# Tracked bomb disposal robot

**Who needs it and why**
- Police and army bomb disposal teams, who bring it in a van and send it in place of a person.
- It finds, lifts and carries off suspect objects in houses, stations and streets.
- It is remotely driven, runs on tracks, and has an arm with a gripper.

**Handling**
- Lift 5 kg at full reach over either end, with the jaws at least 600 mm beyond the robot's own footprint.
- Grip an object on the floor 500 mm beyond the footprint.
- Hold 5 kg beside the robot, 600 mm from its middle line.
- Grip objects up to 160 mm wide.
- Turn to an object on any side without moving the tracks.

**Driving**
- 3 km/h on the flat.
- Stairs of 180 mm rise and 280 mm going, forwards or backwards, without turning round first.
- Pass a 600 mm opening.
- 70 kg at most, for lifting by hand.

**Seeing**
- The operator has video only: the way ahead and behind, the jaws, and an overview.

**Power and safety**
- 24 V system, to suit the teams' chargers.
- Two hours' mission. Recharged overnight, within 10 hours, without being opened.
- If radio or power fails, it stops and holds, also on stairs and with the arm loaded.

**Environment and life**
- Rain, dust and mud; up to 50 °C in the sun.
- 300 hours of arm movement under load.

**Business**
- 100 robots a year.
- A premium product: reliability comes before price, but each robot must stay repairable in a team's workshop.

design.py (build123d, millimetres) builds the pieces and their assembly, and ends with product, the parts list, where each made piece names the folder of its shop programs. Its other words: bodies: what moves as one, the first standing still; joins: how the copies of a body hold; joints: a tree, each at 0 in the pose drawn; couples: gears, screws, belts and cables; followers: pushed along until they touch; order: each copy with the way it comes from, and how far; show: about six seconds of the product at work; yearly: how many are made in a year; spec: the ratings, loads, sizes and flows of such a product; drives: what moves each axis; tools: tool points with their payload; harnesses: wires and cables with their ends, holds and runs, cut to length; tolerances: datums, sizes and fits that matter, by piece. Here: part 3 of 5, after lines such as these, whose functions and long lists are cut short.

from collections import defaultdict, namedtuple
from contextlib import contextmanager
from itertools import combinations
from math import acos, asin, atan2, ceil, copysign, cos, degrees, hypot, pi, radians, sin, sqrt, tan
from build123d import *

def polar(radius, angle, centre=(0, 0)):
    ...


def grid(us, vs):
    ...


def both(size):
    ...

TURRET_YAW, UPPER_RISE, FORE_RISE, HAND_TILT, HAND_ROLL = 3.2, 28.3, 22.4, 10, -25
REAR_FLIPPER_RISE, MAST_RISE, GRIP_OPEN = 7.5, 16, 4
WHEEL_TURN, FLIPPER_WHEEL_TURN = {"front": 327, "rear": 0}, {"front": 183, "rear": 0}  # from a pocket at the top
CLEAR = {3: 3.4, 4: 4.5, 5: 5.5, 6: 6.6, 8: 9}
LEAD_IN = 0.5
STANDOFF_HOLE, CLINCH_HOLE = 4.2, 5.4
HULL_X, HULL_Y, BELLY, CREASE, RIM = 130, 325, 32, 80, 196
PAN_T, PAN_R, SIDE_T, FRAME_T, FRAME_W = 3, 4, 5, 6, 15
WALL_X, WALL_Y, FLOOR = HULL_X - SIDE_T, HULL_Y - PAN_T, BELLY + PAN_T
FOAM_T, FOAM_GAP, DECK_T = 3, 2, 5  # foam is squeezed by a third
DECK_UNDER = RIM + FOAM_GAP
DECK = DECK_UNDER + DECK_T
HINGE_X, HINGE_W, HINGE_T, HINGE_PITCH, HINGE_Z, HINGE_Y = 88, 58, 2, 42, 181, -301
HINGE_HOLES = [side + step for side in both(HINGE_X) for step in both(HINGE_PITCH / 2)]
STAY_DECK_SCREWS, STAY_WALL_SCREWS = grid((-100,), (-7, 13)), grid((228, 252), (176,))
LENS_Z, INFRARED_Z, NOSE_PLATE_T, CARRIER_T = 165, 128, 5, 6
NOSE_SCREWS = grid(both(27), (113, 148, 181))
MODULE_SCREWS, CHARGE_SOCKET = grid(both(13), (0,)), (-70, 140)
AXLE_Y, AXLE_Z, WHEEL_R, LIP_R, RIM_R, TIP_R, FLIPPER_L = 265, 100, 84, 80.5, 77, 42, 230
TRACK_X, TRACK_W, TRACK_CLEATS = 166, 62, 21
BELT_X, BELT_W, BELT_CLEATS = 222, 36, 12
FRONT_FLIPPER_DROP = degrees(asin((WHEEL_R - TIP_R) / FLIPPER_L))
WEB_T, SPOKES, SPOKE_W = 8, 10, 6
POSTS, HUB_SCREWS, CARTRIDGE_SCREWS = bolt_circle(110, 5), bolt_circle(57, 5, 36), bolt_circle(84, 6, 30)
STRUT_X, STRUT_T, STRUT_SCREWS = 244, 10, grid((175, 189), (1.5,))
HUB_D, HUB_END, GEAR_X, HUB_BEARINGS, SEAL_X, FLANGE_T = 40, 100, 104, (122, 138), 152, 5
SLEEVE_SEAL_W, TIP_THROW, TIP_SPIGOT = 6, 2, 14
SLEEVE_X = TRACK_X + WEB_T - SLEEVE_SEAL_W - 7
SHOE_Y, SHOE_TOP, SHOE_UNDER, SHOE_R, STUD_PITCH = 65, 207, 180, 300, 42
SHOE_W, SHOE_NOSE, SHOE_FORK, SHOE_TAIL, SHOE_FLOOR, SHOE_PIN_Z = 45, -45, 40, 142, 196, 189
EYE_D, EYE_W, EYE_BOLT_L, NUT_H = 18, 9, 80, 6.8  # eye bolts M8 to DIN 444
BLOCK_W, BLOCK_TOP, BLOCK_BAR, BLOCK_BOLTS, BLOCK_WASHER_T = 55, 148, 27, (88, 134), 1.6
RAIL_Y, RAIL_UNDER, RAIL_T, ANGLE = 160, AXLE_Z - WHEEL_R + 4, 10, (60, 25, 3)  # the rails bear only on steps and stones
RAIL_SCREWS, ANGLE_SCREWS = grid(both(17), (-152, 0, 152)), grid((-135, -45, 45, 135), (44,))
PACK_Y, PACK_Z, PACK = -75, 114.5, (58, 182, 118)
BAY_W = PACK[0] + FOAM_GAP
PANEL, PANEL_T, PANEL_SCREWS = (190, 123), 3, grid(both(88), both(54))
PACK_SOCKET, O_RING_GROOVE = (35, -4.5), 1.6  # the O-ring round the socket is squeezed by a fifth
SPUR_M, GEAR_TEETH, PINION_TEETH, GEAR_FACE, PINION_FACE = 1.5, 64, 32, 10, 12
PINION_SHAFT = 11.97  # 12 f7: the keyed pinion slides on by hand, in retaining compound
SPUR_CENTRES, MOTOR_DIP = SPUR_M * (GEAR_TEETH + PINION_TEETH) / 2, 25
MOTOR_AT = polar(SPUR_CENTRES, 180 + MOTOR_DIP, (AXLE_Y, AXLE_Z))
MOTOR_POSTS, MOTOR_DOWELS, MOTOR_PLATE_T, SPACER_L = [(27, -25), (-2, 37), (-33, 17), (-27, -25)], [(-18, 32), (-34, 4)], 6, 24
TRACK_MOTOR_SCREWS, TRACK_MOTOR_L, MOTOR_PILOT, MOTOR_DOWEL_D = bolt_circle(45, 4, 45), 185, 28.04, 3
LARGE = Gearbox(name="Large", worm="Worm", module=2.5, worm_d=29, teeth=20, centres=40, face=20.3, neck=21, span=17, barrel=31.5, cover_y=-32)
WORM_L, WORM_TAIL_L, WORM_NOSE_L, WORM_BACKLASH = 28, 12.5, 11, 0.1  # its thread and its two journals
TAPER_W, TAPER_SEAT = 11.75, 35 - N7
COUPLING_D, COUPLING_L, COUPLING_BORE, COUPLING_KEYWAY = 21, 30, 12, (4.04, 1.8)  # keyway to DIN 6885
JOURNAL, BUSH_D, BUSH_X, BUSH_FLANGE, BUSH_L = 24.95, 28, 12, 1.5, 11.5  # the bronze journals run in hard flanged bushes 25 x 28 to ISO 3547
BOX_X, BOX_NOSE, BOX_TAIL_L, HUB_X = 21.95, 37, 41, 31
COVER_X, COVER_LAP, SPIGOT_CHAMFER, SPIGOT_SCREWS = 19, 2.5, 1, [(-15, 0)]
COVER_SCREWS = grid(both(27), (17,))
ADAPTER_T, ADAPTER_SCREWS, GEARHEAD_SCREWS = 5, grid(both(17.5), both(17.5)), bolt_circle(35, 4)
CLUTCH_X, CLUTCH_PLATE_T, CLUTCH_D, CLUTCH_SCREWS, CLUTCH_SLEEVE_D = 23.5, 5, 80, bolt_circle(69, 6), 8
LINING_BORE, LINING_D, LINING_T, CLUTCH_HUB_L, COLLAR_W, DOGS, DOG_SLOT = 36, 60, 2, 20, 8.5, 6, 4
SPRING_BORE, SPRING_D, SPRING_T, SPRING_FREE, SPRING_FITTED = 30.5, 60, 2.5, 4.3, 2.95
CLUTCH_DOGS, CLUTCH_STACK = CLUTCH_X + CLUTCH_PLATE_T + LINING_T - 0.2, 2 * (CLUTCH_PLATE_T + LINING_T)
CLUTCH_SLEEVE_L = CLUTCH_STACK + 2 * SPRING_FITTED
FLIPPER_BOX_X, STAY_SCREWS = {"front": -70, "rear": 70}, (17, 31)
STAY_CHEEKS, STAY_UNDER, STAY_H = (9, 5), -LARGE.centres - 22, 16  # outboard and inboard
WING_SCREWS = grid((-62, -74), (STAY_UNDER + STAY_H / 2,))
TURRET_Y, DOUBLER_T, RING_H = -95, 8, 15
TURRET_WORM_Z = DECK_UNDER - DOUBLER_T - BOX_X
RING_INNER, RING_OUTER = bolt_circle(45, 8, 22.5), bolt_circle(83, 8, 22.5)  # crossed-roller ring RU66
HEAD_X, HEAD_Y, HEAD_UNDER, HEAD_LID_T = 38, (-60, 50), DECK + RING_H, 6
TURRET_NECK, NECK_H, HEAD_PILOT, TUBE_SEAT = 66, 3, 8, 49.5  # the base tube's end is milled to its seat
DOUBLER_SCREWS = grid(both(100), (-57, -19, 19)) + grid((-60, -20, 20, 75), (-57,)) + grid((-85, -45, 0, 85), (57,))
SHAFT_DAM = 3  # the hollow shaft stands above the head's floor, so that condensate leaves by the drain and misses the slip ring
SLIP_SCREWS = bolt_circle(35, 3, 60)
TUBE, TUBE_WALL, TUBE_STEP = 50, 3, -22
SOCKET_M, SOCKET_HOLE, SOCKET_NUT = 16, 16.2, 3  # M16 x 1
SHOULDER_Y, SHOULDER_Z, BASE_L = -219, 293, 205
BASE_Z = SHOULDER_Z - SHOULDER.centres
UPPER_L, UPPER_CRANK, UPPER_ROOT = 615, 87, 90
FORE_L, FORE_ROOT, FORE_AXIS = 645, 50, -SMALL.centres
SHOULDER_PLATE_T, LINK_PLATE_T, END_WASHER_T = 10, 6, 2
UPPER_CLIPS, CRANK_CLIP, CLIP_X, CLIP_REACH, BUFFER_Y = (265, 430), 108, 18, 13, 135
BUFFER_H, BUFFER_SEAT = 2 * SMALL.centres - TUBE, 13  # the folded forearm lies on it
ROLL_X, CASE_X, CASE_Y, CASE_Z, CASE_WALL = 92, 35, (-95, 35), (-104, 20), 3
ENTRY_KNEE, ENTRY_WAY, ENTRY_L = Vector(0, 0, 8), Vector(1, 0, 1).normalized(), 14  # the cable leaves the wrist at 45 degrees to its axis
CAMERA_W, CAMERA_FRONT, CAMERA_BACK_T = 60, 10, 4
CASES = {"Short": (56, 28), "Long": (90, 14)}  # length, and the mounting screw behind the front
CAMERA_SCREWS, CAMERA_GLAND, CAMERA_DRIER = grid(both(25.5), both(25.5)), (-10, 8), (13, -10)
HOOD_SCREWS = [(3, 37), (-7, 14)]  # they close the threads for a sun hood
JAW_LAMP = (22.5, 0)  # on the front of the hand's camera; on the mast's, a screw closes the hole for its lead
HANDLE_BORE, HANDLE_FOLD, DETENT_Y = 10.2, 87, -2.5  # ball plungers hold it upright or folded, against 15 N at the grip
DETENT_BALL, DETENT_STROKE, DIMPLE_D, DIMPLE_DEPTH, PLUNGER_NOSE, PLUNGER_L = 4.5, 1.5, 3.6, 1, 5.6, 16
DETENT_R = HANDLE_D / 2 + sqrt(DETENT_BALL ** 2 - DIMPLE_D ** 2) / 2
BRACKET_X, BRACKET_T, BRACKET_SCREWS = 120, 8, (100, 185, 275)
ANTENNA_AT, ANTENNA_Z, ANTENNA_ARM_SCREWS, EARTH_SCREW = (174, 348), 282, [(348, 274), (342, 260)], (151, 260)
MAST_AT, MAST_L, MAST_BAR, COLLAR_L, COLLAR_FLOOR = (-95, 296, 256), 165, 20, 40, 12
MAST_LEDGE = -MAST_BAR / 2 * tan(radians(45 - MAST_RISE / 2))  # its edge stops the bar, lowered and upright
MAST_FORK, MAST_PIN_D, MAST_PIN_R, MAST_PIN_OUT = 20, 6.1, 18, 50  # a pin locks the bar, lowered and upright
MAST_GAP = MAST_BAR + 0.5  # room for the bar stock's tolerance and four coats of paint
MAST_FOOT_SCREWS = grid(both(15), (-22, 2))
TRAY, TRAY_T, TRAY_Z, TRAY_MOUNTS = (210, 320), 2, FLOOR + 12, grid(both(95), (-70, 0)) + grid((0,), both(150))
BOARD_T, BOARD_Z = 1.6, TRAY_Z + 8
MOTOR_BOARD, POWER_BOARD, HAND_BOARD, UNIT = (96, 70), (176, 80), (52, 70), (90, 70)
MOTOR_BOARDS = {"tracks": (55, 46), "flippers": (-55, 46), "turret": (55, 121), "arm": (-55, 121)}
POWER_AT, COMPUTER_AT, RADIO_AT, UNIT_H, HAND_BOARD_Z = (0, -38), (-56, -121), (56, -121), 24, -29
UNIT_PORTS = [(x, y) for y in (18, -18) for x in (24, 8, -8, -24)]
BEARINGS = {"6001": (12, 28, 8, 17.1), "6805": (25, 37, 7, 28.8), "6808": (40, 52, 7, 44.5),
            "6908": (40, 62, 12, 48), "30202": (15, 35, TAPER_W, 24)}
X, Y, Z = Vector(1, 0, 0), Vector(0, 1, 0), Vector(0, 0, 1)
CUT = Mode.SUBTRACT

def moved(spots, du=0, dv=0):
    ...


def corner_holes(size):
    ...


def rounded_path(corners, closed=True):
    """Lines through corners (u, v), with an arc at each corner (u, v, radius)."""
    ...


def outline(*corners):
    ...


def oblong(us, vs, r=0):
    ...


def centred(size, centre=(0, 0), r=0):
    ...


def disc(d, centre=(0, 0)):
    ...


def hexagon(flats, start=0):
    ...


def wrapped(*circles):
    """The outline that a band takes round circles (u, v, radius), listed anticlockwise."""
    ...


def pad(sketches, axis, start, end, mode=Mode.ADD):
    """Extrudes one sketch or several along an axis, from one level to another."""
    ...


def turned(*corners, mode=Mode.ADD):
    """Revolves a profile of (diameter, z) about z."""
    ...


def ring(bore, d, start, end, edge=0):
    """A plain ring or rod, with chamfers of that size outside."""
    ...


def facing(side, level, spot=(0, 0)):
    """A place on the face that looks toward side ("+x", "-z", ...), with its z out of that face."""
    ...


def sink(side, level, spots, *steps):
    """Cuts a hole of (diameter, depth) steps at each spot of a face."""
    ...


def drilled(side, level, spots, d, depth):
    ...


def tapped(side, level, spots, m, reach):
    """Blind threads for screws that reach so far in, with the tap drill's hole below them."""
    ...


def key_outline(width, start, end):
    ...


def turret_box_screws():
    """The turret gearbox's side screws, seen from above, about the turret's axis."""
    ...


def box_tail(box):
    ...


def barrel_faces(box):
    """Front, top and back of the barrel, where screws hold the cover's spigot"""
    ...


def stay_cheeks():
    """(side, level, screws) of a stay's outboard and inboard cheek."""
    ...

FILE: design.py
def make_antenna_arm():
    root, (x, y) = BRACKET_X + BRACKET_T, ANTENNA_AT
    with BuildPart() as arm:
        pad(outline((root, 250), (x - 22, 252, 6), (x - 10, ANTENNA_Z - 10, 6), (x + 15, ANTENNA_Z - 10, 2), (x + 15, ANTENNA_Z), (root, ANTENNA_Z)),
            "y", y - 13, y + 12)
        tapped("-x", root, ANTENNA_ARM_SCREWS, 5, 8)
        tapped("-y", y - 13, [EARTH_SCREW], 4, 6)
        drilled("+z", ANTENNA_Z, [ANTENNA_AT], 16, 14)  # M16 x 1
    return arm.part


def make_antenna_clamp():  # a collar on the adapter, which the antenna is screwed down onto
    with BuildPart() as clamp:
        pad([disc(44), oblong((-36, 0), both(8), 2)], "z", 0, 12)
        pad([disc(22.1), oblong((-40, 0), both(1))], "z", 0, 12, CUT)
        drilled("-y", -8, [(-29, 6)], CLEAR[4], 7)
        drilled("+y", 8, [(-29, 6)], 4, 7)
    return clamp.part


def make_mast_foot():
    rise, half, jaw = MAST_AT[2] - DECK, MAST_BAR / 2, MAST_GAP / 2
    with BuildPart() as foot:
        pad(outline((-30, -rise), (14, -rise), (14, 26, 12), (-26, 26, 24)), "x", -MAST_FORK, MAST_FORK)
        pad(outline((-half, -rise), (20, -rise), (20, 30), (-40, 30), (-40, MAST_LEDGE), (-half, MAST_LEDGE)), "x", -jaw, jaw, CUT)
        drilled("+x", MAST_FORK, [(0, 0)], CLEAR[8], MAST_FORK - jaw)
        drilled("-x", -MAST_FORK, [(0, 0)], 8, MAST_FORK - jaw)
        drilled("+x", MAST_FORK, [polar(MAST_PIN_R, 180 - angle) for angle in (MAST_RISE, 90)], MAST_PIN_D, 2 * MAST_FORK)
        tapped("-z", -rise, MAST_FOOT_SCREWS, 4, 11)
    return foot.part


def make_mast_bar():
    with BuildPart() as bar:
        pad(centred((MAST_BAR, MAST_BAR)), "z", -12, MAST_L)
        drilled("+x", MAST_BAR / 2, [(0, 0)], 8.4, MAST_BAR)
        drilled("+x", MAST_BAR / 2, [(0, MAST_PIN_R)], MAST_PIN_D, MAST_BAR)
        tapped("+z", MAST_L, [(0, 0)], 6, 13)
    return bar.part


def make_mast_collar():  # hollow under the camera
    with BuildPart() as collar:
        turned((CLEAR[6], 0), (30, 0), (42, 10), (42, COLLAR_L), (30, COLLAR_L), (30, COLLAR_FLOOR), (CLEAR[6], COLLAR_FLOOR))
    return collar.part


def tray_standoffs():
    mounted = [(MOTOR_BOARD, at) for at in MOTOR_BOARDS.values()] + [(POWER_BOARD, POWER_AT), (UNIT, COMPUTER_AT), (UNIT, RADIO_AT)]
    return [spot for size, at in mounted for spot in moved(board_holes(size), *at)]


def make_tray():
    with BuildPart() as tray:
        pad(centred(TRAY, r=4), "z", 0, TRAY_T)
        pad([centred((66, 48), at, 8) for at in (*MOTOR_BOARDS.values(), *moved(grid(both(43), (0,)), *POWER_AT), COMPUTER_AT, RADIO_AT)],
            "z", 0, TRAY_T, CUT)
        drilled("+z", TRAY_T, TRAY_MOUNTS, CLEAR[4], TRAY_T)
        drilled("+z", TRAY_T, tray_standoffs(), STANDOFF_HOLE, TRAY_T)
    return tray.part


def board_holes(size):
    return corner_holes(size) + ([(0, 0)] if size == POWER_BOARD else [])


def bare_board(size):
    with BuildPart() as board:
        pad(centred(size), "z", 0, BOARD_T)
        drilled("+z", BOARD_T, board_holes(size), 3.2, BOARD_T)
    return board.part


def make_motor_board():
    return bare_board(MOTOR_BOARD)


def make_track_board():
    return bare_board(MOTOR_BOARD)


def make_power_board():
    return bare_board(POWER_BOARD)


def make_hand_board():
    return bare_board(HAND_BOARD)


# ---------------------------------------------------------------- bought parts

def make_screw(kind, m, length):
    """Socket screws: "Cap" to ISO 4762, "Button" to ISO 7380, "Flush" to ISO 10642, "Set" to ISO 4026."""
    cap, button = {3: 5.5, 4: 7, 5: 8.5, 6: 10, 8: 13}[m], min(1.9 * m, 10.5)
    head = {"Cap": [(m, 0), (cap, 0), (cap, 0.9 * m), (0.9 * cap, m)],
            "Button": [(m, 0), (button, 0), (button, 0.1 * m), (0.78 * button, 0.38 * m), (0.42 * button, 0.55 * m)],
            "Flush": [(m, -0.62 * m), (2.24 * m, 0)], "Set": [(m, 0)]}[kind]
    top = head[-1][1]
    with BuildPart() as screw:
        turned((0, -length), (m, -length), *head, (0, top))
        pad(hexagon({"Cap": 0.8, "Set": 0.5}.get(kind, 0.62) * m), "z", top - 0.4 * m, top, CUT)
    return screw.part


def make_nut(m, flats, height):
    with BuildPart() as nut:
        pad(hexagon(flats), "z", 0, height)
        drilled("+z", height, [(0, 0)], m, height)
    return nut.part


def make_eye_bolt():  # DIN 444 B; its origin is the middle of the eye
    with BuildPart() as bolt:
        ring(0, 8, -EYE_BOLT_L, -EYE_D / 3)
        pad(disc(EYE_D) - disc(8.04), "x", -EYE_W / 2, EYE_W / 2)
    return bolt.part


def make_disc_spring():  # as fitted, pressed from SPRING_FREE through three quarters of its travel
    with BuildPart() as spring:
        turned((SPRING_BORE, SPRING_FITTED - SPRING_T), (SPRING_D, 0), (SPRING_D, SPRING_T), (SPRING_BORE, SPRING_FITTED))
    return spring.part


def make_clinch_nut():
    with BuildPart() as nut:
        turned((4, -0.9), (CLINCH_HOLE, -0.9), (CLINCH_HOLE, 0), (7.9, 0), (7.9, 2), (4, 2))
    return nut.part


def make_ring(bore, d, start, end):
    """Washers, seals, pins, studs, standoffs and other plain round parts."""
    with BuildPart() as part:
        ring(bore, d, start, end)
    return part.part


def make_inner_ring(size):
    bore, _, width, land = BEARINGS[size]
    return make_ring(bore, land, 0, width)


def make_outer_ring(size):
    _, outside, width, land = BEARINGS[size]
    return make_ring(land + 0.4, outside, 0, width)


def make_circlip(groove, d, thickness):  # DIN 471
    with BuildPart() as clip:
        ring(groove, d, 0, thickness)
        pad(oblong((-d, 0), both(d / 20)), "z", 0, thickness, CUT)
    return clip.part


def make_threaded_spacer(m, stud, d, length):
    with BuildPart() as spacer:
        turned((0, -stud), (m, -stud), (m, 0), (d, 0), (d, length), (m, length), (m, length - 3 * m), (0, length - 3 * m))
    return spacer.part


def make_key(width, length):  # DIN 6885 A
    with BuildPart() as key:
        pad(key_outline(width, 0, length), "x", 0, width)
    return key.part


def make_turret_inner_ring():
    with BuildPart() as inner:
        turned((35, 0), (64, 0), (64, RING_H), (36.2, RING_H), (35, RING_H - 0.6))
        drilled("+z", RING_H, RING_INNER, 4, RING_H)
    return inner.part


def make_turret_outer_ring():
    with BuildPart() as outer:
        ring(64.4, 95, 0, RING_H, LEAD_IN)
        sink("+z", RING_H, RING_OUTER, (8, 0), (8, 4.4), (CLEAR[4], 4.4), (CLEAR[4], RING_H))
    return outer.part


def make_gearmotor(head_d, head_l, motor_d, length, pilot, shaft, screws, m):
    """A gearmotor's case, behind its flange at z = 0."""
    with BuildPart() as case:
        turned((0, -length), (motor_d - 2, -length), (motor_d, 1 - length), (motor_d, -head_l - 1), (head_d - 1, -head_l), (head_d, 1 - head_l),
               (head_d, 0), (pilot, 0), (pilot, 2), (shaft + 0.1, 2), (shaft + 0.1, -10), (0, -10))
        drilled("+z", 0, screws, m, 10)
    return case.part


def make_tang_shaft(d, length, tang, flats):
    with BuildPart() as shaft:
        ring(0, d, -9.9, length, 0.3)
        pad([oblong(both(d), (s * tang / 2, s * d)) for s in (-1, 1)], "z", length - flats, length, CUT)
    return shaft.part


def make_keyed_shaft():  # key to DIN 6885, groove to DIN 471
    d, clip = PINION_SHAFT, 9 + PINION_FACE
    with BuildPart() as shaft:
        turned((0, -9.9), (15, -9.9), (15, 9), (d, 9), (d, clip), (11.5, clip), (11.5, clip + 1.1), (d, clip + 1.1), (d, 24.5), (11, 25), (0, 25))
        pad(key_outline(4, 9.5, clip - 0.5), "x", 0, 7.5)
    return shaft.part


def make_gearhead_shaft():  # with a key 4 x 4 x 20 to DIN 6885
    with BuildPart() as shaft:
        ring(0, COUPLING_BORE - 0.02, -9.9, 25, 0.3)
        pad(key_outline(4, 4, 24), "x", 0, 7.5)
    return shaft.part


def make_encoder_head():
    with BuildPart() as head:
        turned((30.6, -1), (31.9, -1), (31.9, 0), (40, 0), (40, 6), (38, 7), (26, 7), (26, 5.5), (30.6, 5.5))
    return head.part


def make_lip_seal(shaft, d, width):  # DIN 3760
    with BuildPart() as seal:
        turned((shaft + 2, 0), (d, 0), (d, width), (shaft + 2, width), (shaft - 0.6, 2))
    return seal.part


def make_o_ring(bore, cord):
    with BuildPart() as seal:
        Torus((bore + cord) / 2, cord / 2)
    return seal.part


def make_v_ring():
    with BuildPart() as seal:
        turned((24.2, 3), (31.5, -1), (33, -1), (29.5, 3.5), (33, 4), (30, 8), (24.2, 8))
    return seal.part

def make_wheel_bush():
    end, d = BUSH_L - BUSH_FLANGE, BUSH_D + 0.04
    with BuildPart() as bush:
        turned((26, -BUSH_FLANGE), (35, -BUSH_FLANGE), (35, 0), (d, 0), (d, end - 0.6), (d - 0.8, end), (25, end), (25, LEAD_IN - BUSH_FLANGE))
    return bush.part


def make_slip_ring(length):
    with BuildPart() as case:
        turned((10.7, 0), (44, 0), (44, 3), (25, 3), (25, length - 2), (22, length), (0, length), (0, 10), (10.7, 10))
        drilled("+z", 3, SLIP_SCREWS, CLEAR[3], 3)
    return case.part


def make_battery(hand):
    """A sealed pack against the wall at x = 0, with its socket through the wall and its corners on the panel's posts."""
    with BuildPart() as pack:
        pad(centred(PACK[1:], r=5), "x", 0, hand * PACK[0])
        pad([centred((19.4, 19.4), (u + copysign(5, u), v + copysign(5, v)), 4.7) for u, v in PANEL_SCREWS], "x", 0, hand * PACK[0], CUT)
        pad(disc(33.8, PACK_SOCKET), "x", 0, hand * O_RING_GROOVE, CUT)
        pad(disc(29, PACK_SOCKET), "x", 0, hand * O_RING_GROOVE)
        pad(disc(26, PACK_SOCKET), "x", 0, -hand * (SIDE_T + 2))
    return pack.part


def make_deck_hinge():  # the deck swings up on it for service once its screws are out; drawn shut, as one piece
    holes = both(HINGE_PITCH / 2)
    with BuildPart() as hinge:
        pad([oblong((-HINGE_T, 0), (-33, 0)), oblong((0, 32), (0, HINGE_T)), disc(9, (-3.2, 3.2)), oblong((-HINGE_T, 0), (0, HINGE_T))],
            "x", -HINGE_W / 2, HINGE_W / 2)
        for x in (-18, -6, 6, 18):
            pad(outline((-9, -2), (-4, -2), (-4, 4), (2, 4), (2, 9), (-9, 9)), "x", x - 0.3, x + 0.3, CUT)
        pad(oblong(both(1.5), (-20, -4), 1.4), "y", -HINGE_T, 0, CUT)
        drilled("-y", -HINGE_T, grid(holes, (HINGE_Z - DECK,)), CLEAR[4], HINGE_T)
        drilled("+z", HINGE_T, grid(holes, (HINGE_Y + HULL_Y,)), CLEAR[4], HINGE_T)
    return hinge.part


def make_camera_module():
    with BuildPart() as module:
        pad(centred((34, 28), r=3), "z", 0, 3)
        pad(centred((18, 26), r=2), "z", 3, 10)
        pad(disc(14), "z", -6, 0)
        drilled("+z", 3, MODULE_SCREWS, CLEAR[3], 3)
    return module.part


def make_infrared_lamp():
    with BuildPart() as lamp:
        pad(centred((41.4, 27.4), r=3), "z", 0, 4)
        pad([disc(4.6, spot) for spot in grid((-16, -9.6, -3.2, 3.2, 9.6, 16), (-9, -3, 3, 9))], "z", 4, 6)
    return lamp.part


def make_jaw_lamp():
    with BuildPart() as lamp:
        pad(centred((12, 36), r=2), "z", 0, 4)
        pad([disc(4.6, (0, v)) for v in (-12, -4, 4, 12)], "z", 4, 6)
    return lamp.part


def make_led_spot():
    with BuildPart() as spot:
        turned((0, 8), (6, 8), (22, 0), (25.9, 0), (25.9, 12), (0, 12))
    return spot.part


def make_unit():
    """The computer or the radio: a case on a flange, with its sockets on top."""
    with BuildPart() as case:
        pad(centred(UNIT, r=3), "z", 0, BOARD_T)
        pad(centred((UNIT[0] - 20, UNIT[1]), r=3), "z", BOARD_T, UNIT_H)
        pad([centred((8, 13), at) for at in UNIT_PORTS], "z", UNIT_H, UNIT_H + 3)
        drilled("+z", BOARD_T, corner_holes(UNIT), 3.2, BOARD_T)
    return case.part


def make_gland(m, bore, thread):
    with BuildPart() as gland:
        turned((bore, -thread), (m, -thread), (m, 0), (m + 2, 0), (m + 2, m + 2), (m - 1, m + 4), (bore, m + 4))
        pad(hexagon(1.5 * m), "z", 0, 3)
        drilled("+z", 3, [(0, 0)], bore, 3)
    return gland.part


def make_knob(m, thread, d, height, below=0):
    """A part that screws in by its own thread: drier, switch or button."""
    with BuildPart() as knob:
        turned((0, -thread), (m, -thread), (m, 0), (d, 0), (d, height - 3), (d - 5, height), (0, height))
        if below:
            pad(disc(m - 2), "z", -thread - below, -thread)
    return knob.part


def make_ball_plunger():  # its origin lies on the axis of the handle's toes
    nose = PLUNGER_NOSE
    with BuildPart() as plunger:
        ring(0, 8, nose, nose + PLUNGER_L, LEAD_IN)
        drilled("-z", nose, [(0, 0)], DETENT_BALL + 0.1, DETENT_R + DETENT_BALL / 2 + DETENT_STROKE - nose)
        pad(hexagon(4), "z", nose + PLUNGER_L - 3, nose + PLUNGER_L, CUT)
    return plunger.part


def make_plunger_ball():
    with BuildPart() as ball:
        with Locations((0, 0, DETENT_R)):
            Sphere(DETENT_BALL / 2)
    return ball.part


def make_lock_pin():
    d, tip = MAST_PIN_D - 0.15, -2 * MAST_FORK - 7
    with BuildPart() as pin:
        turned((0, tip), (d - 2, tip), (d, tip + 1), (d, 0), (10, 0), (10, 14), (16, 18), (16, 21), (6, 21), (6, 24), (0, 24))
    return pin.part


def make_buffer():
    with BuildPart() as buffer:
        turned((CLEAR[4], 0), (25, 0), (25, BUFFER_H - 3), (20, BUFFER_H), (10, BUFFER_H), (10, BUFFER_SEAT), (CLEAR[4], BUFFER_SEAT))
    return buffer.part


def make_deck_stay():  # holds the deck open at 45 degrees; drawn shut, as one piece
    (x, front), (_, back) = STAY_DECK_SCREWS
    (near, z), (far, _) = STAY_WALL_SCREWS
    with BuildPart() as stay:
        pad(wrapped(((front + back) / 2, z, 7), ((near + far) / 2, z, 7)), "x", x + 6, x + 12)
        pad([oblong((front - 6, back + 6), (DECK_UNDER - 6, DECK_UNDER)), oblong((front + 4, back - 4), (z - 6, DECK_UNDER))], "x", x - 6, x + 6)
        pad(oblong((near - 6, far + 6), (z - 7, z + 7), 2), "x", -WALL_X, 6 - WALL_X)
        pad(disc(10, ((near + far) / 2, z)), "x", 6 - WALL_X, x + 6)
        drilled("+z", DECK_UNDER, STAY_DECK_SCREWS, 4, 6)
        drilled("-x", -WALL_X, STAY_WALL_SCREWS, 4, 6)
    return stay.part


def make_socket():  # soldered to its loom on the bench, it comes through the wall from inside; M16 x 1 for its nut, M14 x 1 for the plug
    with BuildPart() as socket:
        turned((0, -5), (20, -5), (20, -TUBE_WALL), (16, -TUBE_WALL), (16, SOCKET_NUT), (14, SOCKET_NUT), (14, 9), (0, 9))
    return socket.part


def make_tube_socket():  # soldered outside the tube, then screwed into its wall; the shell turns on the insert, so the wires don't twist
    with BuildPart() as socket:
        turned((0, -5), (SOCKET_M, -5), (SOCKET_M, SOCKET_NUT), (14, SOCKET_NUT), (14, 9), (0, 9))
        pad(hexagon(19), "z", 0, SOCKET_NUT)
    return socket.part


def make_plug():
    with BuildPart() as plug:
        turned((14, SOCKET_NUT), (18, SOCKET_NUT), (19, SOCKET_NUT + LEAD_IN), (19, 14), (17, 15), (17, 20), (18, 21), (18, 32),
               (13, 32), (13, 38), (0, 38), (0, 10), (14, 10))
    return plug.part


def make_plug_boot():  # the cable leaves along +x
    with BuildPart() as boot:
        turned((12.6, 32), (18, 32), (18, 55), (14, 58), (0, 58), (0, 38), (12.6, 38))
        pad(disc(15, (0, 48)), "x", 0, 26)
    return boot.part


def make_low_plug():  # the cable leaves along +x
    with BuildPart() as plug:
        turned((14, SOCKET_NUT), (19, SOCKET_NUT), (19, 21), (16, 23), (0, 23), (0, 10), (14, 10))
        pad(disc(11, (0, 16)), "x", 0, 22)
    return plug.part


def make_socket_cap():
    with BuildPart() as cap:
        turned((14, SOCKET_NUT), (19, SOCKET_NUT), (19, 12), (17, 13), (0, 13), (0, 10), (14, 10))
    return cap.part


def make_deck_socket():
    with BuildPart() as socket:
        turned((0, -DECK_T - 2), (8, -DECK_T - 2), (8, 0), (12, 0), (12, 3), (10, 3), (10, 10), (0, 10))
    return socket.part


def make_index_switch():
    with BuildPart() as switch:
        pad(centred((10, 6), r=1), "z", -8, 0)
    return switch.part


def make_wrist_entry():
    with BuildPart() as entry:
        turned((0, -8), (12, -8), (12, 0), (21, 0), (21, 2), (15, 2), (15, 12), (12, 14), (0, 14))
        extrude(Plane(ENTRY_KNEE, z_dir=ENTRY_WAY) * disc(10), amount=ENTRY_L)
    return entry.part


def make_tie_mount():  # the bundle runs along x
    with BuildPart() as mount:
        pad(centred((19, 19), r=1), "z", 0, 1.5)
        pad(centred((9, 6)), "z", 1.5, 4.5)
        pad(oblong(both(2.5), (1.5, 3.2)), "y", -3, 3, CUT)
    return mount.part


def make_cable_clip(bore):  # the cable runs along y
    eye = (CLIP_REACH, bore / 2 + 1)
    with BuildPart() as clip:
        pad([oblong((-5, CLIP_REACH), (0, 1)), disc(bore + 1.8, eye)], "y", -5, 5)
        pad(disc(bore, eye), "y", -5, 5, CUT)
        drilled("+z", 1, [(0, 0)], CLEAR[3], 1)
    return clip.part


def make_antenna_spring():
    coils = [corner for z in range(12, 52, 4) for corner in ((28, z), (25, z + 1), (28, z + 2))]
    with BuildPart() as base:
        turned((0, -10), (16, -10), (16, 0), (28, 0), *coils, (28, 60), (16, 60), (16, 68), (0, 68))
    return base.part


def make_antenna_adapter():
    with BuildPart() as adapter:
        turned((16, 0), (22, 0), (22, 38), (16, 38), (16, 46), (0, 46), (0, 10), (16, 10))
    return adapter.part


def make_antenna():
    with BuildPart() as antenna:
        turned((16, 0), (39, 0), (36, 70, 6), (0, 70), (0, 10), (16, 10))
    return antenna.part


def make_whip_base():
    with BuildPart() as base:
        turned((0, -10), (8, -10), (8, 0), (13, 0), (13, 4), (9, 4), (9, 14), (3.1, 14), (3.1, 5.9), (0, 5.9))
    return base.part


def make_whip():  # a bendable wire, set leaning toward +x
    lean = [(0, 6), (0, 26, 30), (38, 104, 200), (112, 182)]
    path = Plane.XZ * rounded_path(lean, closed=False)
    with BuildPart() as whip:
        sweep(Pos(0, 0, 6) * disc(3), path)
        extrude(Plane(path.position_at(1), z_dir=path.tangent_at(1)).offset(-1) * disc(7), amount=26)
    return whip.part


# ---------------------------------------------------------------- links, as they stand

ON_X, ON_Y, OVER = Plane((0, 0, 0), -Z, X).location, Plane((0, 0, 0), Z, Y).location, Rot(180, 0, 0)
HULL = Location()
TURRET = Pos(0, TURRET_Y, 0) * Rot(0, 0, TURRET_YAW)
SHOULDER_BOX = TURRET * Pos(0, SHOULDER_Y, SHOULDER_Z) * Rot(0, 0, 180)
UPPER = TURRET * Pos(0, SHOULDER_Y, SHOULDER_Z) * Rot(UPPER_RISE, 0, 0)
ELBOW_BOX = UPPER * Pos(0, UPPER_L, UPPER_CRANK)
FORE = ELBOW_BOX * Rot(FORE_RISE - UPPER_RISE, 0, 0)
WRIST_BOX = FORE * Pos(0, FORE_L, 0)
WRIST = WRIST_BOX * Rot(HAND_TILT - FORE_RISE, 0, 0)
HAND = WRIST * Pos(ROLL_X, 0, 0)
GRIP = HAND * Rot(0, 0, HAND_ROLL)
MAST = Pos(*MAST_AT) * Rot(90 - MAST_RISE, 0, 0)
TURRET_BOX = Plane((0, TURRET_Y, TURRET_WORM_Z), -Z, -X).location
FLIPPERS = {"front": Pos(0, -AXLE_Y, AXLE_Z) * Rot(180 + FRONT_FLIPPER_DROP, 0, 0), "rear": Pos(0, AXLE_Y, AXLE_Z) * Rot(REAR_FLIPPER_RISE, 0, 0)}
ENDS = {"front": HULL, "rear": Rot(0, 0, 180)}
SIDES = {"right": (1, "+x"), "left": (-1, "-x")}
DRIVEN_END = {"right": "rear", "left": "front"}
WHIP_CLEAR = {"whip": 180}  # swivelled to lean outward; left leaning in, it brushes the arm and springs aside


# ---------------------------------------------------------------- putting it together

places, bodies = defaultdict(list), defaultdict(list, hull=[])
joins, joints, couples, followers, drives, benches = [], [], [], [], [], [[]]


def up(z):
    return Pos(0, 0, z)


def spot_on(frame, x=0, y=0, z=0):
    return [round(c, 3) for c in (frame * Pos(x, y, z)).position]


def way(frame, direction=Z):
    return [round(c, 6) for c in (frame * Pos(direction)).position - frame.position]


def place_of(copy):
    piece, _, number = copy.rpartition("-")
    return places[piece][int(number) - 1]


def enter(piece, place, body):
    places[piece].append(place)
    bodies[body].append(f"{piece}-{len(places[piece])}")
    return bodies[body][-1]


def step(copies, frame, move, **how):
    """One step of the order; move is the way out, in that frame: one vector, or several in turn."""
    if isinstance(move, list):
        how["path"] = [way(frame, leg) for leg in move]
    elif move is not None:
        how.update({"from": way(frame, move.normalized()), "travel": round(move.length)})
    benches[-1].append({"put": copies, **how})


def put(piece, place, body, move=None, join=None, **how):
    copy = enter(piece, place, body)
    step([copy], place, move, **how)
    if join:
        joins.append([copy, *join])
    return copy


@contextmanager
def aside(name, frame, move):
    """What is put inside this block is built on the bench, and then goes on as one."""
    benches.append([])
    yield
    steps = benches.pop()
    benches[-1].append({"group": name, "steps": steps})
    step(["@" + name], frame, move)


def screws(kind, m, length, frame, side, level, spots, body):
    seats = [frame * facing(side, level, spot) for spot in spots]
    step([enter(f"{kind} screw M{m}x{length}", at, body) for at in seats], seats[0], Z * (length + 4))


def bearing(size, place, housing, shaft, move):
    """Both rings of a bearing; housing and shaft are the bodies that carry them."""
    rings = [enter(f"Bearing {size} outer", place, housing), enter(f"Bearing {size} inner", place, shaft)]
    step(rings, place, move)
    return rings


def pressed(pairs, housing, shaft):
    for outer, inner in pairs:
        joins.extend([[outer, housing, "press"], [inner, shaft, "press"]])


def unit(case, rotor, place, turn, fixed, moving, move):
    parts = [enter(case, place, fixed), enter(rotor, place * Rot(0, 0, turn), moving)]
    step(parts, place, move)
    return parts


def hinge(name, on, moves, frame, axis, **more):
    joints.append({"name": name, "type": "hinge", "on": on, "moves": moves, "at": spot_on(frame), "axis": way(frame, axis), **more})


def slide(name, on, frame, travel, **more):
    joints.append({"name": name, "type": "slide", "on": on, "moves": name, "at": spot_on(frame), "axis": way(frame), "range": travel, **more})


def drive(joint, motor, rated, peak, speed, **more):
    drives.append({"joint": joint, "by": motor, "rated": rated, "peak": peak, "speed": speed, **more})


def meshed(gear_turn, toward, gear_teeth, pinion_teeth):
    """The turn of a pinion that lies in that direction from its gear."""
    return toward + 180 + 180 / pinion_teeth - (gear_turn - toward) * gear_teeth / pinion_teeth


def standoffs(piece, seats, sheet, body):
    copies = [enter(piece, at, body) for at in seats]
    step(copies, seats[0], -Z * 15)
    joins.extend([copy, sheet, "press"] for copy in copies)


wired = {}  # the copy behind each name that later steps and the harnesses use


def gearbox(joint, box, frame, angle, fixed, moving, motor, sense=1, wheel=None):
    """A worm gearbox with its gearmotor and encoder; sense is -1 where the joint's axis runs against the frame's x."""
    worm_body, line = f"{joint} worm", frame * up(-box.centres) * ON_Y
    spun, worm_turn = frame * Rot(angle, 0, 0) * ON_X, -box.teeth * angle
    housing = put(f"{box.name} housing", frame, fixed)
    tapers = [bearing("30202", line * up(-box.span - TAPER_W), fixed, worm_body, Z * 70)]
    put("Wheel bush", frame * facing("+x", BUSH_X), fixed, -Z * 50, (housing, "press"))
    wheel = wired[f"{joint} wheel"] = put(wheel or f"{box.name} wheel", spun, moving, -Z * 60)
    with aside(f"{joint} cover", frame, -X * 30):
        cover = put(f"{box.name} cover", frame, fixed)
        put("Wheel bush", frame * facing("-x", -BUSH_X), fixed, -Z * 20, (cover, "press"))
    for side, level in barrel_faces(box):
        screws("Flush", 3, 8, frame, side, level, SPIGOT_SCREWS, fixed)
    screws("Flush", 3, 8, frame, "-x", -BOX_X, moved(COVER_SCREWS, 0, -box.centres), fixed)
    worm = put(box.worm, line * Rot(0, 0, worm_turn), worm_body, Z * 90, lead=round(pi * box.module, 4), at=spot_on(line))
    tapers.append(bearing("30202", line * up(box.span), fixed, worm_body, Z * 25))
    pressed(tapers, housing, worm)
    put("Worm coupling", line * up(-box.span - WORM_TAIL_L - COUPLING_L) * Rot(0, 0, worm_turn), worm_body, -Z * 35, (worm, "glue"))
    put("Worm cap", line * up(box.span + TAPER_W) * Rot(0, 0, 15), fixed, Z * 15)
    flange = line * up(box_tail(box) - ADAPTER_T)
    with aside(f"{joint} motor", line, -Z * 40):
        put("Motor adapter", flange, fixed)
        gearmotor = unit(motor, f"{motor} shaft", flange, worm_turn, fixed, worm_body, -Z * 35)
        screws("Flush", 3, 12, flange, "+z", ADAPTER_T, GEARHEAD_SCREWS, fixed)
    screws("Cap", 3, 10, flange, "-z", 0, ADAPTER_SCREWS, fixed)
    face = frame * facing("-x", -BOX_X)
    carrier = put("Encoder collar", spun * up(-HUB_X), moving, -Z * 20) if "Clutch" in wheel else wheel
    put("Encoder magnet", face * up(0.5), moving, Z * 20, (carrier, "glue"))
    wired[f"{joint} encoder"], wired[f"{joint} motor"] = put("Encoder head", face, fixed, Z * 20, (cover, "glue")), gearmotor[0]
    put("V-ring", spun * up(BOX_X), moving, Z * 20, (wheel, "press"))  # keeps water out of an arm joint, and grease off a clutch
    if fixed != "hull":
        put("Hub O-ring", face * up(8), moving, Z * 10, (wheel, "press"))  # squeezed between the encoder and the side plate
    hinge(worm_body, fixed, worm_body, line, Z)
    couples.append({"follows": worm_body, "drive": joint, "ratio": -sense * box.teeth, "between": [worm, wheel]})
    return gearmotor


def camera(name, size, mount, body):
    """A sealed camera; mount lies at its screw hole."""
    length, screw = CASES[size]
    frame = mount * Pos(0, CAMERA_W / 2, -screw)
    case = put(f"{size} camera case", frame, body)
    put("Round window", frame * up(0.5), body, -Z * 10, (case, "glue"))
    wired[name] = put("Camera module", frame * up(CAMERA_FRONT), body, Z * length)
    screws("Button", 3, 8, frame, "+z", CAMERA_FRONT + 3, MODULE_SCREWS, body)
    if size == "Short":
        screws("Button", 3, 6, frame, "+x", CAMERA_W / 2, HOOD_SCREWS, body)
        if body == "hand":
            wired["jaw lamp"] = put("Jaw lamp", frame * Pos(*JAW_LAMP) * OVER, body, Z * 20, (case, "glue"))
        else:
            screws("Button", 5, 8, frame, "-z", 0, [JAW_LAMP], body)
    put("Camera back", frame * up(length), body, Z * 20)
    back = length + CAMERA_BACK_T
    screws("Button", 3, 10, frame, "+z", back, CAMERA_SCREWS, body)
    wired[f"{name} gland"] = put("Small gland", frame * Pos(*CAMERA_GLAND, back), body, Z * 15)
    put("Red drier" if size == "Long" else "Drier", frame * Pos(*CAMERA_DRIER, back), body, Z * 15)


def weld_hull():
    pan = put("Hull pan", HULL, "hull")
    for x in HINGE_HOLES:
        put("Clinch nut", facing("+y", -WALL_Y, (x, HINGE_Z)), "hull", Z * 20, (pan, "press"))
    walls = [put(f"{side.title()} side", Pos(hand * HULL_X, 0, 0), "hull", X * hand * 30, (pan, "weld")) for side, (hand, _) in SIDES.items()]  # TIG
    frame = put("Deck frame", up(RIM - FRAME_T), "hull", Z * 30, (pan, "weld"))
    joins.extend([frame, wall, "weld"] for wall in walls)


def fit_end_camera(end):
    face = ENDS[end] * facing("-y", -HULL_Y)
    inside = face * up(-PAN_T - CARRIER_T)
    with aside(f"{end} camera", face, [-Z * 40, Y * 110]):
        put("Camera carrier", inside, "hull")
        module = inside * Pos(0, LENS_Z, 0) * OVER
        wired[f"{end} camera"] = put("Camera module", module, "hull", Z * 20)
        screws("Button", 3, 8, module, "+z", 3, MODULE_SCREWS, "hull")
    put("Nose plate", face, "hull", Z * 20)
    screws("Button", 4, 14, face, "+z", NOSE_PLATE_T, NOSE_SCREWS, "hull")
    put("Nose window", face * Pos(0, LENS_Z, 0), "hull", Z * 20, ("Hull pan-1", "glue"))
    wired[f"{end} infrared"] = put("Infrared lamp", face * Pos(0, INFRARED_Z, 0), "hull", Z * 20, ("Hull pan-1", "glue"))


def axle(side, end, turn=0):
    """A corner's frame: z points outward along the axle, and x up until it is turned."""
    return Pos(FLIPPERS[end].position) * Rot(turn, 0, 0) * Plane((0, 0, 0), Z, X * SIDES[side][0]).location


def fit_hub(side, end):
    frame, body, driven = axle(side, end), f"{side} {end} wheel", DRIVEN_END[side] == end
    spun = axle(side, end, WHEEL_TURN[end])
    with aside(f"{side} {end} hub", frame, Z * 50):
        cartridge = put("Hub cartridge", frame, "hull")
        outboard = bearing("6908", frame * up(HUB_BEARINGS[1]), "hull", body, Z * 30)
        put("Lip seal", frame * up(SEAL_X), "hull", Z * 15, (cartridge, "press"))
        hub = put("Wheel hub", spun, body, Z * 70)  # a tube anvil backs the inner ring, through the empty inboard seat
        # pressed on both rings at once, while a stepped nest carries the hub's end and the cartridge's flange
        inboard = bearing("6908", frame * up(HUB_BEARINGS[0]), "hull", body, -Z * 40)
        pressed([outboard, inboard], cartridge, hub)
        if driven:
            put("Hub key", spun * Pos(HUB_D / 2 - 3.5, 0, GEAR_X + 1), body, X * 40)
    screws("Cap", 4, 10, frame, "+z", HULL_X + FLANGE_T, CARTRIDGE_SCREWS, "hull")
    gear = enter("Track gear" if driven else "Hub spacer", spun * up(GEAR_X), body)
    step([gear], frame, [-Z * 50, Y * 30, X * 160] if driven else -Z * 50)
    put("Circlip", frame * up(GEAR_X - 1.8), body, -Z * 30, (hub, "snap"))
    hinge(body, "hull", body, frame * up(HULL_X), Z * -SIDES[side][0])
    return hub, gear


def fit_track_motor(side, gear):
    hand, wheel, body = SIDES[side][0], f"{side} {DRIVEN_END[side]} wheel", f"{side} pinion"
    frame = Rot(0, 0, 90 - 90 * hand) * facing("+x", WALL_X - SPACER_L - MOTOR_PLATE_T, MOTOR_AT)
    turn = meshed(90 + hand * WHEEL_TURN[DRIVEN_END[side]], 180 + MOTOR_DIP, GEAR_TEETH, PINION_TEETH)
    with aside(f"{side} track motor", frame, [Vector(-8, -2.5), -Z * 17.5, -X * 50, Y * 180]):
        put("Motor bracket", frame, "hull")
        motor = unit("Track gearmotor", "Track gearmotor shaft", frame, turn, "hull", body, -Z * 35)
        screws("Flush", 5, 12, frame, "+z", MOTOR_PLATE_T, TRACK_MOTOR_SCREWS, "hull")
        pinion = put("Track pinion", frame * up(9) * Rot(0, 0, turn), body, Z * 25, (motor[1], "glue"))
        put("Small circlip", frame * up(9 + PINION_FACE + 0.05), body, Z * 15, (motor[1], "snap"))
    outside = MOTOR_PLATE_T + SPACER_L + SIDE_T
    for spot in MOTOR_DOWELS:
        put("Motor dowel", frame * Pos(*spot, outside - 16), "hull", Z * 25, (f"{side.title()} side-1", "press"))
    screws("Flush", 5, 16, frame, "+z", outside, MOTOR_POSTS, "hull")
    wired[f"{side} track motor"] = motor[0]
    hinge(body, "hull", body, frame, Z * -hand)
    couples.append({"follows": body, "drive": wheel, "ratio": -GEAR_TEETH / PINION_TEETH, "between": [pinion, gear]})
    drive(wheel, motor, 22, 55, 568, brake=True)  # 0.66 N m at 3,600 rpm, 19:1 at 90 % and 2:1 at 97 %: 3 km/h


def fit_tray():
    with aside("tray", HULL, Z * 180):
        tray = put("Tray", up(TRAY_Z), "hull")
        standoffs("Tray standoff", [Pos(*spot, TRAY_Z) for spot in tray_standoffs()], tray, "hull")
        for name, at in MOTOR_BOARDS.items():
            wired[f"{name} board"] = put("Track board" if name == "tracks" else "Motor board", Pos(*at, BOARD_Z), "hull", Z * 30)
        for piece, at in (("Power board", POWER_AT), ("Computer", COMPUTER_AT), ("Radio", RADIO_AT)):
            wired[piece.lower()] = put(piece, Pos(*at, BOARD_Z), "hull", Z * 40)
        screws("Button", 3, 6, HULL, "+z", BOARD_Z + BOARD_T, tray_standoffs(), "hull")
        step([enter("Rubber mount", Pos(*spot, FLOOR), "hull") for spot in TRAY_MOUNTS], HULL, -Z * 15)
        screws("Button", 4, 6, HULL, "+z", TRAY_Z + TRAY_T, TRAY_MOUNTS, "hull")
    screws("Button", 4, 8, HULL, "-z", BELLY, TRAY_MOUNTS, "hull")


def fit_flipper_drive(end):
    body, angle = f"{end} flippers", FRONT_FLIPPER_DROP if end == "front" else -REAR_FLIPPER_RISE
    frame = ENDS[end] * Pos(FLIPPER_BOX_X["front"], -AXLE_Y, AXLE_Z) * OVER
    clutch = frame * Rot(angle, 0, 0) * ON_X * up(CLUTCH_X)
    with aside(f"{end} flipper drive", frame, [X * 4, Vector(0, -6, -14), Vector(0, -11, -12), X * 12, -Z * 130]):
        motor = gearbox(body, LARGE, frame, angle, "hull", body, "Flipper gearmotor", wheel="Clutch wheel")
        put("Clutch ring", clutch, body, Z * 20)
        put("Clutch lining", clutch * up(CLUTCH_PLATE_T), body, Z * 20)
        put("Clutch disc", clutch * up(CLUTCH_PLATE_T + LINING_T), body, Z * 20)
        put("Clutch lining", clutch * up(CLUTCH_STACK - LINING_T), body, Z * 20)
        put("Clutch hub", clutch * up(CLUTCH_STACK), body, Z * 20)
        face = CLUTCH_PLATE_T + CLUTCH_SLEEVE_L
        step([enter("Clutch sleeve", clutch * Pos(*spot, CLUTCH_PLATE_T), body) for spot in CLUTCH_SCREWS], clutch, Z * 25)
        put("Disc spring", clutch * up(CLUTCH_STACK + CLUTCH_PLATE_T), body, Z * 20)
        put("Disc spring", clutch * up(face) * OVER, body, -Z * 20)
        put("Pressure ring", clutch * up(face), body, Z * 20)
        screws("Cap", 5, 30, clutch, "+z", face + CLUTCH_PLATE_T, CLUTCH_SCREWS, body)
        put("Gearbox stay", frame, "hull", -Z * 30)
        for (side, level, spots), cheek in zip(stay_cheeks(), STAY_CHEEKS):
            screws("Flush", 4, cheek + 7, frame, side, level, spots, "hull")
    screws("Flush", 5, 16, frame, "-x", -HULL_X - FLIPPER_BOX_X["front"], WING_SCREWS, "hull")
    screws("Button", 5, 14, frame, "+y", HULL_Y - AXLE_Y, [(0, -z) for z in STAY_SCREWS], "hull")
    put("Flipper shaft", FLIPPERS[end] * ON_X, body, Z * 450)
    for piece, (hand, side) in zip(("Long shaft tube", "Short shaft tube"), SIDES.values()):
        put(piece, ENDS[end] * facing(side, hand * SLEEVE_X, (-AXLE_Y, AXLE_Z)) * OVER, body, -Z * 290)
    hinge(body, "hull", body, frame, X, range=[-180, 180])
    drive(body, motor, 100, 110, 20)  # 0.177 N m at 7,500 rpm, 113:1 at 72 % and 20:1 at 44 % give 127 N m; the board limits it to the peak


def fit_side(side):
    hand, face = SIDES[side]
    wall, track = Pos(hand * HULL_X, 0, 0) * Rot(0, 0, 90 - 90 * hand), Pos(hand * TRACK_X, 0, 0)
    with aside(f"{side} rail", wall, X * 80):
        put("Rail angle", wall * up(RAIL_UNDER + RAIL_T), "hull")
        put("Slide rail", track * up(RAIL_UNDER), "hull", -Z * 15)
        screws("Button", 4, 10, track, "+z", RAIL_UNDER + RAIL_T + ANGLE[2], RAIL_SCREWS, "hull")
    screws("Button", 4, 8, wall, "+x", ANGLE[2], ANGLE_SCREWS, "hull")
    bay, pack = facing(face, hand * HULL_X, (PACK_Y, PACK_Z)), Pos(hand * HULL_X, PACK_Y, PACK_Z)
    step([enter("Panel post", bay * Pos(*spot), "hull") for spot in PANEL_SCREWS], bay, Z * 15)
    with aside(f"{side} pack", bay, Z * 80):
        wired[f"{side} battery"] = put(f"{side.title()} battery", pack, "hull")
        put("O-ring", pack * facing(face, hand * O_RING_GROOVE / 2, PACK_SOCKET), "hull", -Z * 15)
    with aside(f"{side} panel", bay, Z * 20):
        put("Battery pad", bay * up(BAY_W - FOAM_T), "hull", -Z * 15, (put("Side panel", bay * up(BAY_W), "hull"), "glue"))
    screws("Flush", 4, 12, bay, "+z", BAY_W + PANEL_T, PANEL_SCREWS, "hull")


def shaft_end(frame, side, level, body):
    put("End washer", frame * facing(side, level), body, Z * 15)
    screws("Button", 6, 16, frame * facing(side, level), "+z", END_WASHER_T, [(0, 0)], body)


def fit_sleeve(side, end, hub):
    frame, body, flipper = axle(side, end), f"{side} {end} wheel", f"{end} flippers"
    rings = bearing("6805", frame * up(SLEEVE_X), body, flipper, Z * 100)
    put("Sleeve seal", frame * up(SLEEVE_X + 7), body, Z * 100, (hub, "press"))
    sleeve = put("Flipper sleeve", FLIPPERS[end] * Plane((0, 0, 0), Z, X * SIDES[side][0]).location, flipper, Z * 100)  # sealant in its hexagon
    pressed([rings], hub, sleeve)


def fit_track(side):
    """Both wheels are set into the endless track and go onto their hubs with it; the shoe then takes up the slack."""
    (hand, face), driven = SIDES[side], DRIVEN_END[side]
    frames, track = {end: axle(side, end, WHEEL_TURN[end]) for end in ENDS}, Pos(hand * TRACK_X, 0, 0)
    with aside(f"{side} track", HULL, X * hand * 130):
        wheels = {end: enter("Main wheel", frame * up(TRACK_X), f"{side} {end} wheel") for end, frame in frames.items()}
        step(list(wheels.values()), HULL, None)
        band = put("Main track", track, "hull", in_place="wound")
        for end, frame in frames.items():
            step([enter("Wheel post", frame * Pos(*spot, TRACK_X + WEB_T), f"{side} {end} wheel") for spot in POSTS], frame, Z * 30)
            screws("Button", 5, 16, frame, "-z", TRACK_X, POSTS, f"{side} {end} wheel")
    for end, frame in frames.items():
        screws("Button", 5, 14, frame, "+z", TRACK_X + WEB_T, HUB_SCREWS, f"{side} {end} wheel")
        if end != driven:
            couples.append({"follows": f"{side} {end} wheel", "drive": f"{side} {driven} wheel", "between": [wheels[end], wheels[driven]], "belt": band})
    eyes = [track * Pos(0, SHOE_Y + y, 0) for y in both(STUD_PITCH / 2)]
    bolts, outside = grid((SHOE_Y,), BLOCK_BOLTS), HULL_X + BLOCK_W
    with aside(f"{side} tensioner", HULL, [-Z * 9, X * hand * 80]):
        shoe = put("Tension shoe", track * Pos(0, SHOE_Y, 0), "hull")
        for eye in eyes:
            put("Eye bolt", eye * up(SHOE_PIN_Z), "hull", -Z * 25)
            put("Shoe pin", eye * facing("+x", -SHOE_W / 2, (0, SHOE_PIN_Z)), "hull", Z * 50, (shoe, "press"))
            put("Lock nut", eye * up(BLOCK_TOP), "hull", -Z * 50)
        put("Tension block", Pos(hand * HULL_X, SHOE_Y, 0) * Rot(0, 0, 90 - 90 * hand), "hull", -Z * 45)
        step([enter("Lock nut", eye * up(BLOCK_TOP - BLOCK_BAR - NUT_H), "hull") for eye in eyes], HULL, -Z * 15)
    step([enter("Block washer", facing(face, hand * outside, at), "hull") for at in bolts], HULL, X * hand * 15)
    screws("Cap", 6, 65, HULL, face, hand * (outside + BLOCK_WASHER_T), bolts, "hull")


def fit_flipper(side, end):
    (hand, face), frame = SIDES[side], FLIPPERS[end]
    wheel_body, body, tip_body = f"{side} {end} wheel", f"{end} flippers", f"{side} {end} tip"
    spun = axle(side, end, FLIPPER_WHEEL_TURN[end])
    wheel = put("Flipper wheel", spun * up(BELT_X), wheel_body, Z * 60)
    screws("Button", 5, 16, spun, "+z", BELT_X + WEB_T / 2, POSTS, wheel_body)
    band = put("Flipper belt", frame * Pos(hand * BELT_X, 0, 0), body, in_place="wound")  # an endless belt, laid on slack
    tip = frame * facing(face, hand * BELT_X, (FLIPPER_L, 0))
    half = BELT_W / 2 - 1
    with aside(f"{side} {end} tip wheel", frame, [-Y * 60, X * hand * 60]):
        spindle = put("Tip axle", tip * Rot(0, 0, 90 * hand), body)
        outboard = bearing("6001", tip * up(half - 8), tip_body, body, -Z * 45)
        roller = put("Tip wheel", tip, tip_body, -Z * 45)
        inboard = bearing("6001", tip * up(-half), tip_body, body, -Z * 15)  # pressed on both rings at once
        pressed([outboard, inboard], roller, spindle)
        put("Tip washer", tip * up(-half - END_WASHER_T), body, -Z * 10)
        screws("Button", 6, 10, tip, "-z", -half - END_WASHER_T, [(0, 0)], body)
    put("Flipper strut", frame * Pos(hand * (STRUT_X + STRUT_T / 2) - STRUT_T / 2, 0, 0), body, X * hand * 30)
    for centre in (frame, frame * Pos(0, FLIPPER_L, TIP_THROW)):
        shaft_end(centre, face, hand * (STRUT_X + STRUT_T), body)
    screws("Button", 4, 8, frame, face, hand * (STRUT_X + STRUT_T), STRUT_SCREWS, body)  # they close the threads for a mud scraper
    hinge(tip_body, body, tip_body, tip, Z * -hand)
    couples.append({"follows": tip_body, "drive": wheel_body, "between": [roller, wheel], "belt": band})

def fit_turret_drive():
    axis = Pos(0, TURRET_Y, 0)
    put("Deck doubler", axis * up(DECK_UNDER - DOUBLER_T), "hull", -Z * 15, ("Deck-1", "glue"))
    screws("Flush", 4, 12, axis, "+z", DECK, DOUBLER_SCREWS, "hull")
    unit("Turret ring outer", "Turret ring inner", axis * up(DECK), TURRET_YAW, "hull", "turret", Z * 20)
    screws("Cap", 4, 22, axis, "+z", HEAD_UNDER - 4.4, RING_OUTER, "hull")
    with aside("turret head", HULL, Z * 100):
        head = put("Turret head", TURRET, "turret")
        shaft = put("Hollow shaft", TURRET * up(BASE_Z - TUBE_SEAT / 2 + SHAFT_DAM) * OVER, "turret", Z * 25, (head, "glue"))
        put("Turret O-ring", TURRET * up(HEAD_UNDER + NECK_H / 2), "turret", -Z * 100)
    screws("Flush", 4, 20, TURRET, "+z", BASE_Z - TUBE_SEAT / 2, RING_INNER, "turret")
    with aside("turret gearbox", HULL, -Z * 100):
        motor = gearbox("turret", LARGE, TURRET_BOX, -TURRET_YAW, "hull", "turret", "Light gearmotor", sense=-1)
    screws("Button", 4, 20, axis, "+z", DECK, turret_box_screws(), "hull")  # in wide holes: the shaft alone centres the gearbox
    joins.append([shaft, wired["turret wheel"], "glue"])
    plate, posts = axis * up(TURRET_WORM_Z - BOX_X - SPACER_L - 4), turret_box_screws()[:2]
    step([enter("Slip ring post", plate * Pos(*spot, 4), "hull") for spot in posts], HULL, -Z * 30)
    with aside("turret slip ring", HULL, -Z * 40):
        put("Slip ring plate", plate, "hull")
        parts = unit("Turret slip ring", "Turret slip ring rotor", plate * up(7) * OVER, 0, "hull", "turret", -Z * 40)
        screws("Button", 3, 6, plate, "+z", 7, SLIP_SCREWS, "hull")
    joins.append([parts[1], shaft, "glue"])  # silicone, which lets it be pulled out again
    wired["turret slip ring"], wired["turret slip ring rotor"] = parts
    screws("Cap", 4, 35, plate, "-z", 0, posts, "hull")
    hinge("turret", "hull", "turret", axis * up(DECK + RING_H / 2), Z, range=[-180 - TURRET_YAW, 180 - TURRET_YAW],
          after={"right handle": HANDLE_FOLD, "left handle": HANDLE_FOLD, "mast": 90 - MAST_RISE})
    drive("turret", motor, 55, 110, 16)  # 0.072 N m at 8,000 rpm, 150:1 at 72 % and 20:1 at 44 % give 68 N m


def fit_antenna():
    with aside("antenna bracket", HULL, Z * 30):
        put("Antenna bracket", Pos(BRACKET_X, 0, 0), "hull")
        put("Antenna arm", HULL, "hull", X * 20)
        screws("Button", 5, 16, HULL, "-x", BRACKET_X, ANTENNA_ARM_SCREWS, "hull")
        screws("Button", 4, 6, HULL, "-y", ANTENNA_AT[1] - 13, [EARTH_SCREW], "hull")
        foot = Pos(*ANTENNA_AT, ANTENNA_Z)
        wired["antenna"] = put("Antenna spring", foot, "hull", Z * 20)
        adapter = put("Antenna adapter", foot * up(60), "hull", Z * 20)
        put("Antenna clamp", foot * up(86), "hull", Z * 30, (adapter, "clamp"))
        screws("Button", 4, 16, foot * up(86), "-y", -8, [(-29, 6)], "hull")
        put("Antenna", foot * up(98), "hull", Z * 20)
